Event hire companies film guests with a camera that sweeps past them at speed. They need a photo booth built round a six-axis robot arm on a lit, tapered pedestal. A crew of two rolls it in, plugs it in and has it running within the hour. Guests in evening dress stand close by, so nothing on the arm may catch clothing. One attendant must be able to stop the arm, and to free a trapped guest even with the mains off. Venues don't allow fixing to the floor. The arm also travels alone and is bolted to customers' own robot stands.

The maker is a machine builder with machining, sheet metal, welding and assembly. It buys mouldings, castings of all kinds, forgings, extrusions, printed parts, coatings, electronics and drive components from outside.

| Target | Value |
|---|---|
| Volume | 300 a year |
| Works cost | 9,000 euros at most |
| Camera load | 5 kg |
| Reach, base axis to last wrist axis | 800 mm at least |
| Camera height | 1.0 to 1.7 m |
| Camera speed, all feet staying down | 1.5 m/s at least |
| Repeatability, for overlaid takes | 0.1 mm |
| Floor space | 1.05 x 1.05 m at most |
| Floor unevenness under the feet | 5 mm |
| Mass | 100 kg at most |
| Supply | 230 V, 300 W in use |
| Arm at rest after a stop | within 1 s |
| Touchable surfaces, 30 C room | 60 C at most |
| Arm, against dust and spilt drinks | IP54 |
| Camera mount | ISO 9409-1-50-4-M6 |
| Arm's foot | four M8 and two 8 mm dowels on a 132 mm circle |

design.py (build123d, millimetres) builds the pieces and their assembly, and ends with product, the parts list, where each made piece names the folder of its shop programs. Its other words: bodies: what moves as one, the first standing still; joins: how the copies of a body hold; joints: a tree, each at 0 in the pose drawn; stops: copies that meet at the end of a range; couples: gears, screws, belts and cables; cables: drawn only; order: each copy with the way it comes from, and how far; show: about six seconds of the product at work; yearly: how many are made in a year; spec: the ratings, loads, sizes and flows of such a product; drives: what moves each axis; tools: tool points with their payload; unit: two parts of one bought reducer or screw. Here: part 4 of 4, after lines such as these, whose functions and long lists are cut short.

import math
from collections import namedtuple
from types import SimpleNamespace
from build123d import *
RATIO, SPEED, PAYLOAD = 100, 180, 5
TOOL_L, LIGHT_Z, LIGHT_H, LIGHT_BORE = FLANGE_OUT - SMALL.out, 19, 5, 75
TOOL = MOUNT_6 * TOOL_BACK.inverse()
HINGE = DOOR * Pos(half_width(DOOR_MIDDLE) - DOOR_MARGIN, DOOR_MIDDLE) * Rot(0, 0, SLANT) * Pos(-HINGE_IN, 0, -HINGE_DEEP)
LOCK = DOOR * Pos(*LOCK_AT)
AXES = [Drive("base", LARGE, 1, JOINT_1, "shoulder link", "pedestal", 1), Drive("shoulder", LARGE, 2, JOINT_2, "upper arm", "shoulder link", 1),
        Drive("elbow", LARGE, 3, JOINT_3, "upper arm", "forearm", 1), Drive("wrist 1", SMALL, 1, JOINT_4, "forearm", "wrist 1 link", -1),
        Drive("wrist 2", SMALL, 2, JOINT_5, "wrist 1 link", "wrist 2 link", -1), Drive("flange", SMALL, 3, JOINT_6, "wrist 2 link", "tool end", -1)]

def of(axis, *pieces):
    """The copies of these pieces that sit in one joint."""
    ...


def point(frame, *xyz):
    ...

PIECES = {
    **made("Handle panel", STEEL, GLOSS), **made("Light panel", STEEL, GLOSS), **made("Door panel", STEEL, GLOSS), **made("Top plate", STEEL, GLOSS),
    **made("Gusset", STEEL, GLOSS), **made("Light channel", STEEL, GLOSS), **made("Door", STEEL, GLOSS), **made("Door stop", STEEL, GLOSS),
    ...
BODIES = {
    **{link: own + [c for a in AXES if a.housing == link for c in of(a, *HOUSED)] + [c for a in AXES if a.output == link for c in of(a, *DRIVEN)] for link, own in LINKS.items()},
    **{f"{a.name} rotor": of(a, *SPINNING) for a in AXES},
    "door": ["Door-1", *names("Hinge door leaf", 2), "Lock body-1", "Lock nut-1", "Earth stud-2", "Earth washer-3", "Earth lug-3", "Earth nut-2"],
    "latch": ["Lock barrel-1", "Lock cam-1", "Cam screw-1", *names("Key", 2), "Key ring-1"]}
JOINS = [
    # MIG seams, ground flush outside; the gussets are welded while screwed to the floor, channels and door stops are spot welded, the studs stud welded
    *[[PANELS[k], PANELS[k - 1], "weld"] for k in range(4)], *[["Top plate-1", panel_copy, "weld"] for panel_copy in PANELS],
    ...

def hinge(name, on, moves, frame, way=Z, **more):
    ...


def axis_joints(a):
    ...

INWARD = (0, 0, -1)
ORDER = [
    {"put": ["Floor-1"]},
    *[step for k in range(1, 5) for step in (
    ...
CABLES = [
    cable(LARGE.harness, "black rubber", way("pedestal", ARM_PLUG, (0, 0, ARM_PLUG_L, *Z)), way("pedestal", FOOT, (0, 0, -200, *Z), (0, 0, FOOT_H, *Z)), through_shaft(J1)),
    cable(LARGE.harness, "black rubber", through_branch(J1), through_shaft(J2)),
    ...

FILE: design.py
product = {
    "name": "Six-axis camera robot on a lit pedestal",
    "yearly": 300,
    "pieces": PIECES,
    "bodies": BODIES,
    "joins": JOINS,
    # The arm's ranges are the controller's: inside them it can meet the pedestal or itself, and its paths are taught clear of both.
    # The casters swivel, roll and level by 10 mm, and the stop button latches in; they stand here as set up for work, without joints
    "joints": [*[joint for a in AXES for joint in axis_joints(a)],
               # The leaning door's weight shuts it with 1.4 N m at most; its two hinges hold 2 N m
               hinge("door", "pedestal", "door", HINGE, (0, 1, 0), range=[0, 90], after={"latch": 90}, holds_by=["Hinge door leaf-1", "Hinge frame leaf-1"]),
               hinge("latch", "door", "latch", LOCK, INWARD, range=[0, 90], holds_by=["Lock barrel-1", "Lock body-1"])],
    "stops": [{"joint": "door", "at": 0, "between": ["Door-1", "Door stop-1"]}, {"joint": "door", "at": 90, "between": ["Door-1", "Hinge frame leaf-1"]}],
    "couples": [{"follows": f"{a.name} rotor", "drive": a.name, "ratio": -RATIO, "between": of(a, "wave generator", "flexspline"), "unit": True} for a in AXES],
    # Rated: the large motor's 1.6 N m at 100:1 and 75%, under its high-torque gear's 140 N m mean; the small gear's mean torque.
    # Peak: 25 A at 0.11 N m/A give 206 N m, which the controller holds to 200, under the gear's 204. Weight and payload ask 117 N m of the shoulder at most,
    # 189 with its full acceleration, and its brake holds 220. On this pedestal the controller keeps elbow and tool to 2 m/s and 6 m/s2, and tipping to 216 N m
    "drives": [{"joint": a.name, "by": of(a, "stator", "rotor"), "rated": a.s.rated, "peak": a.s.peak, "speed": SPEED, "brake": True} for a in AXES],
    "tools": [{"on": "Tool flange-1", "at": point(TOOL, 0, 0, TOOL_L), "payload_kg": PAYLOAD}],
    "cables": CABLES,
    "order": ORDER,
    "show": [{"light": True, "seconds": 0.3},
             {"move": {"base": -80, "shoulder": -85, "elbow": 25, "wrist 1": 60, "wrist 2": -60, "flange": -20}, "seconds": 1.4},
             {"move": {"base": 100, "shoulder": -115, "elbow": 20, "wrist 1": 100, "wrist 2": 70, "flange": 25}, "seconds": 1.8},
             {"move": {"base": 0, "shoulder": -130, "elbow": 35, "wrist 1": 110, "wrist 2": 0, "flange": 170}, "seconds": 1.3},
             {"move": {"base": 0, "shoulder": 0, "elbow": 0, "wrist 1": 0, "wrist 2": 0, "flange": 0}, "seconds": 1.5}],
    "spec": {"grams": 82000, "volts": 230, "watts": 300, "mates": [["Tool flange-1", "PCD 50"], ["Foot-1", "PCD 132"]]},
}
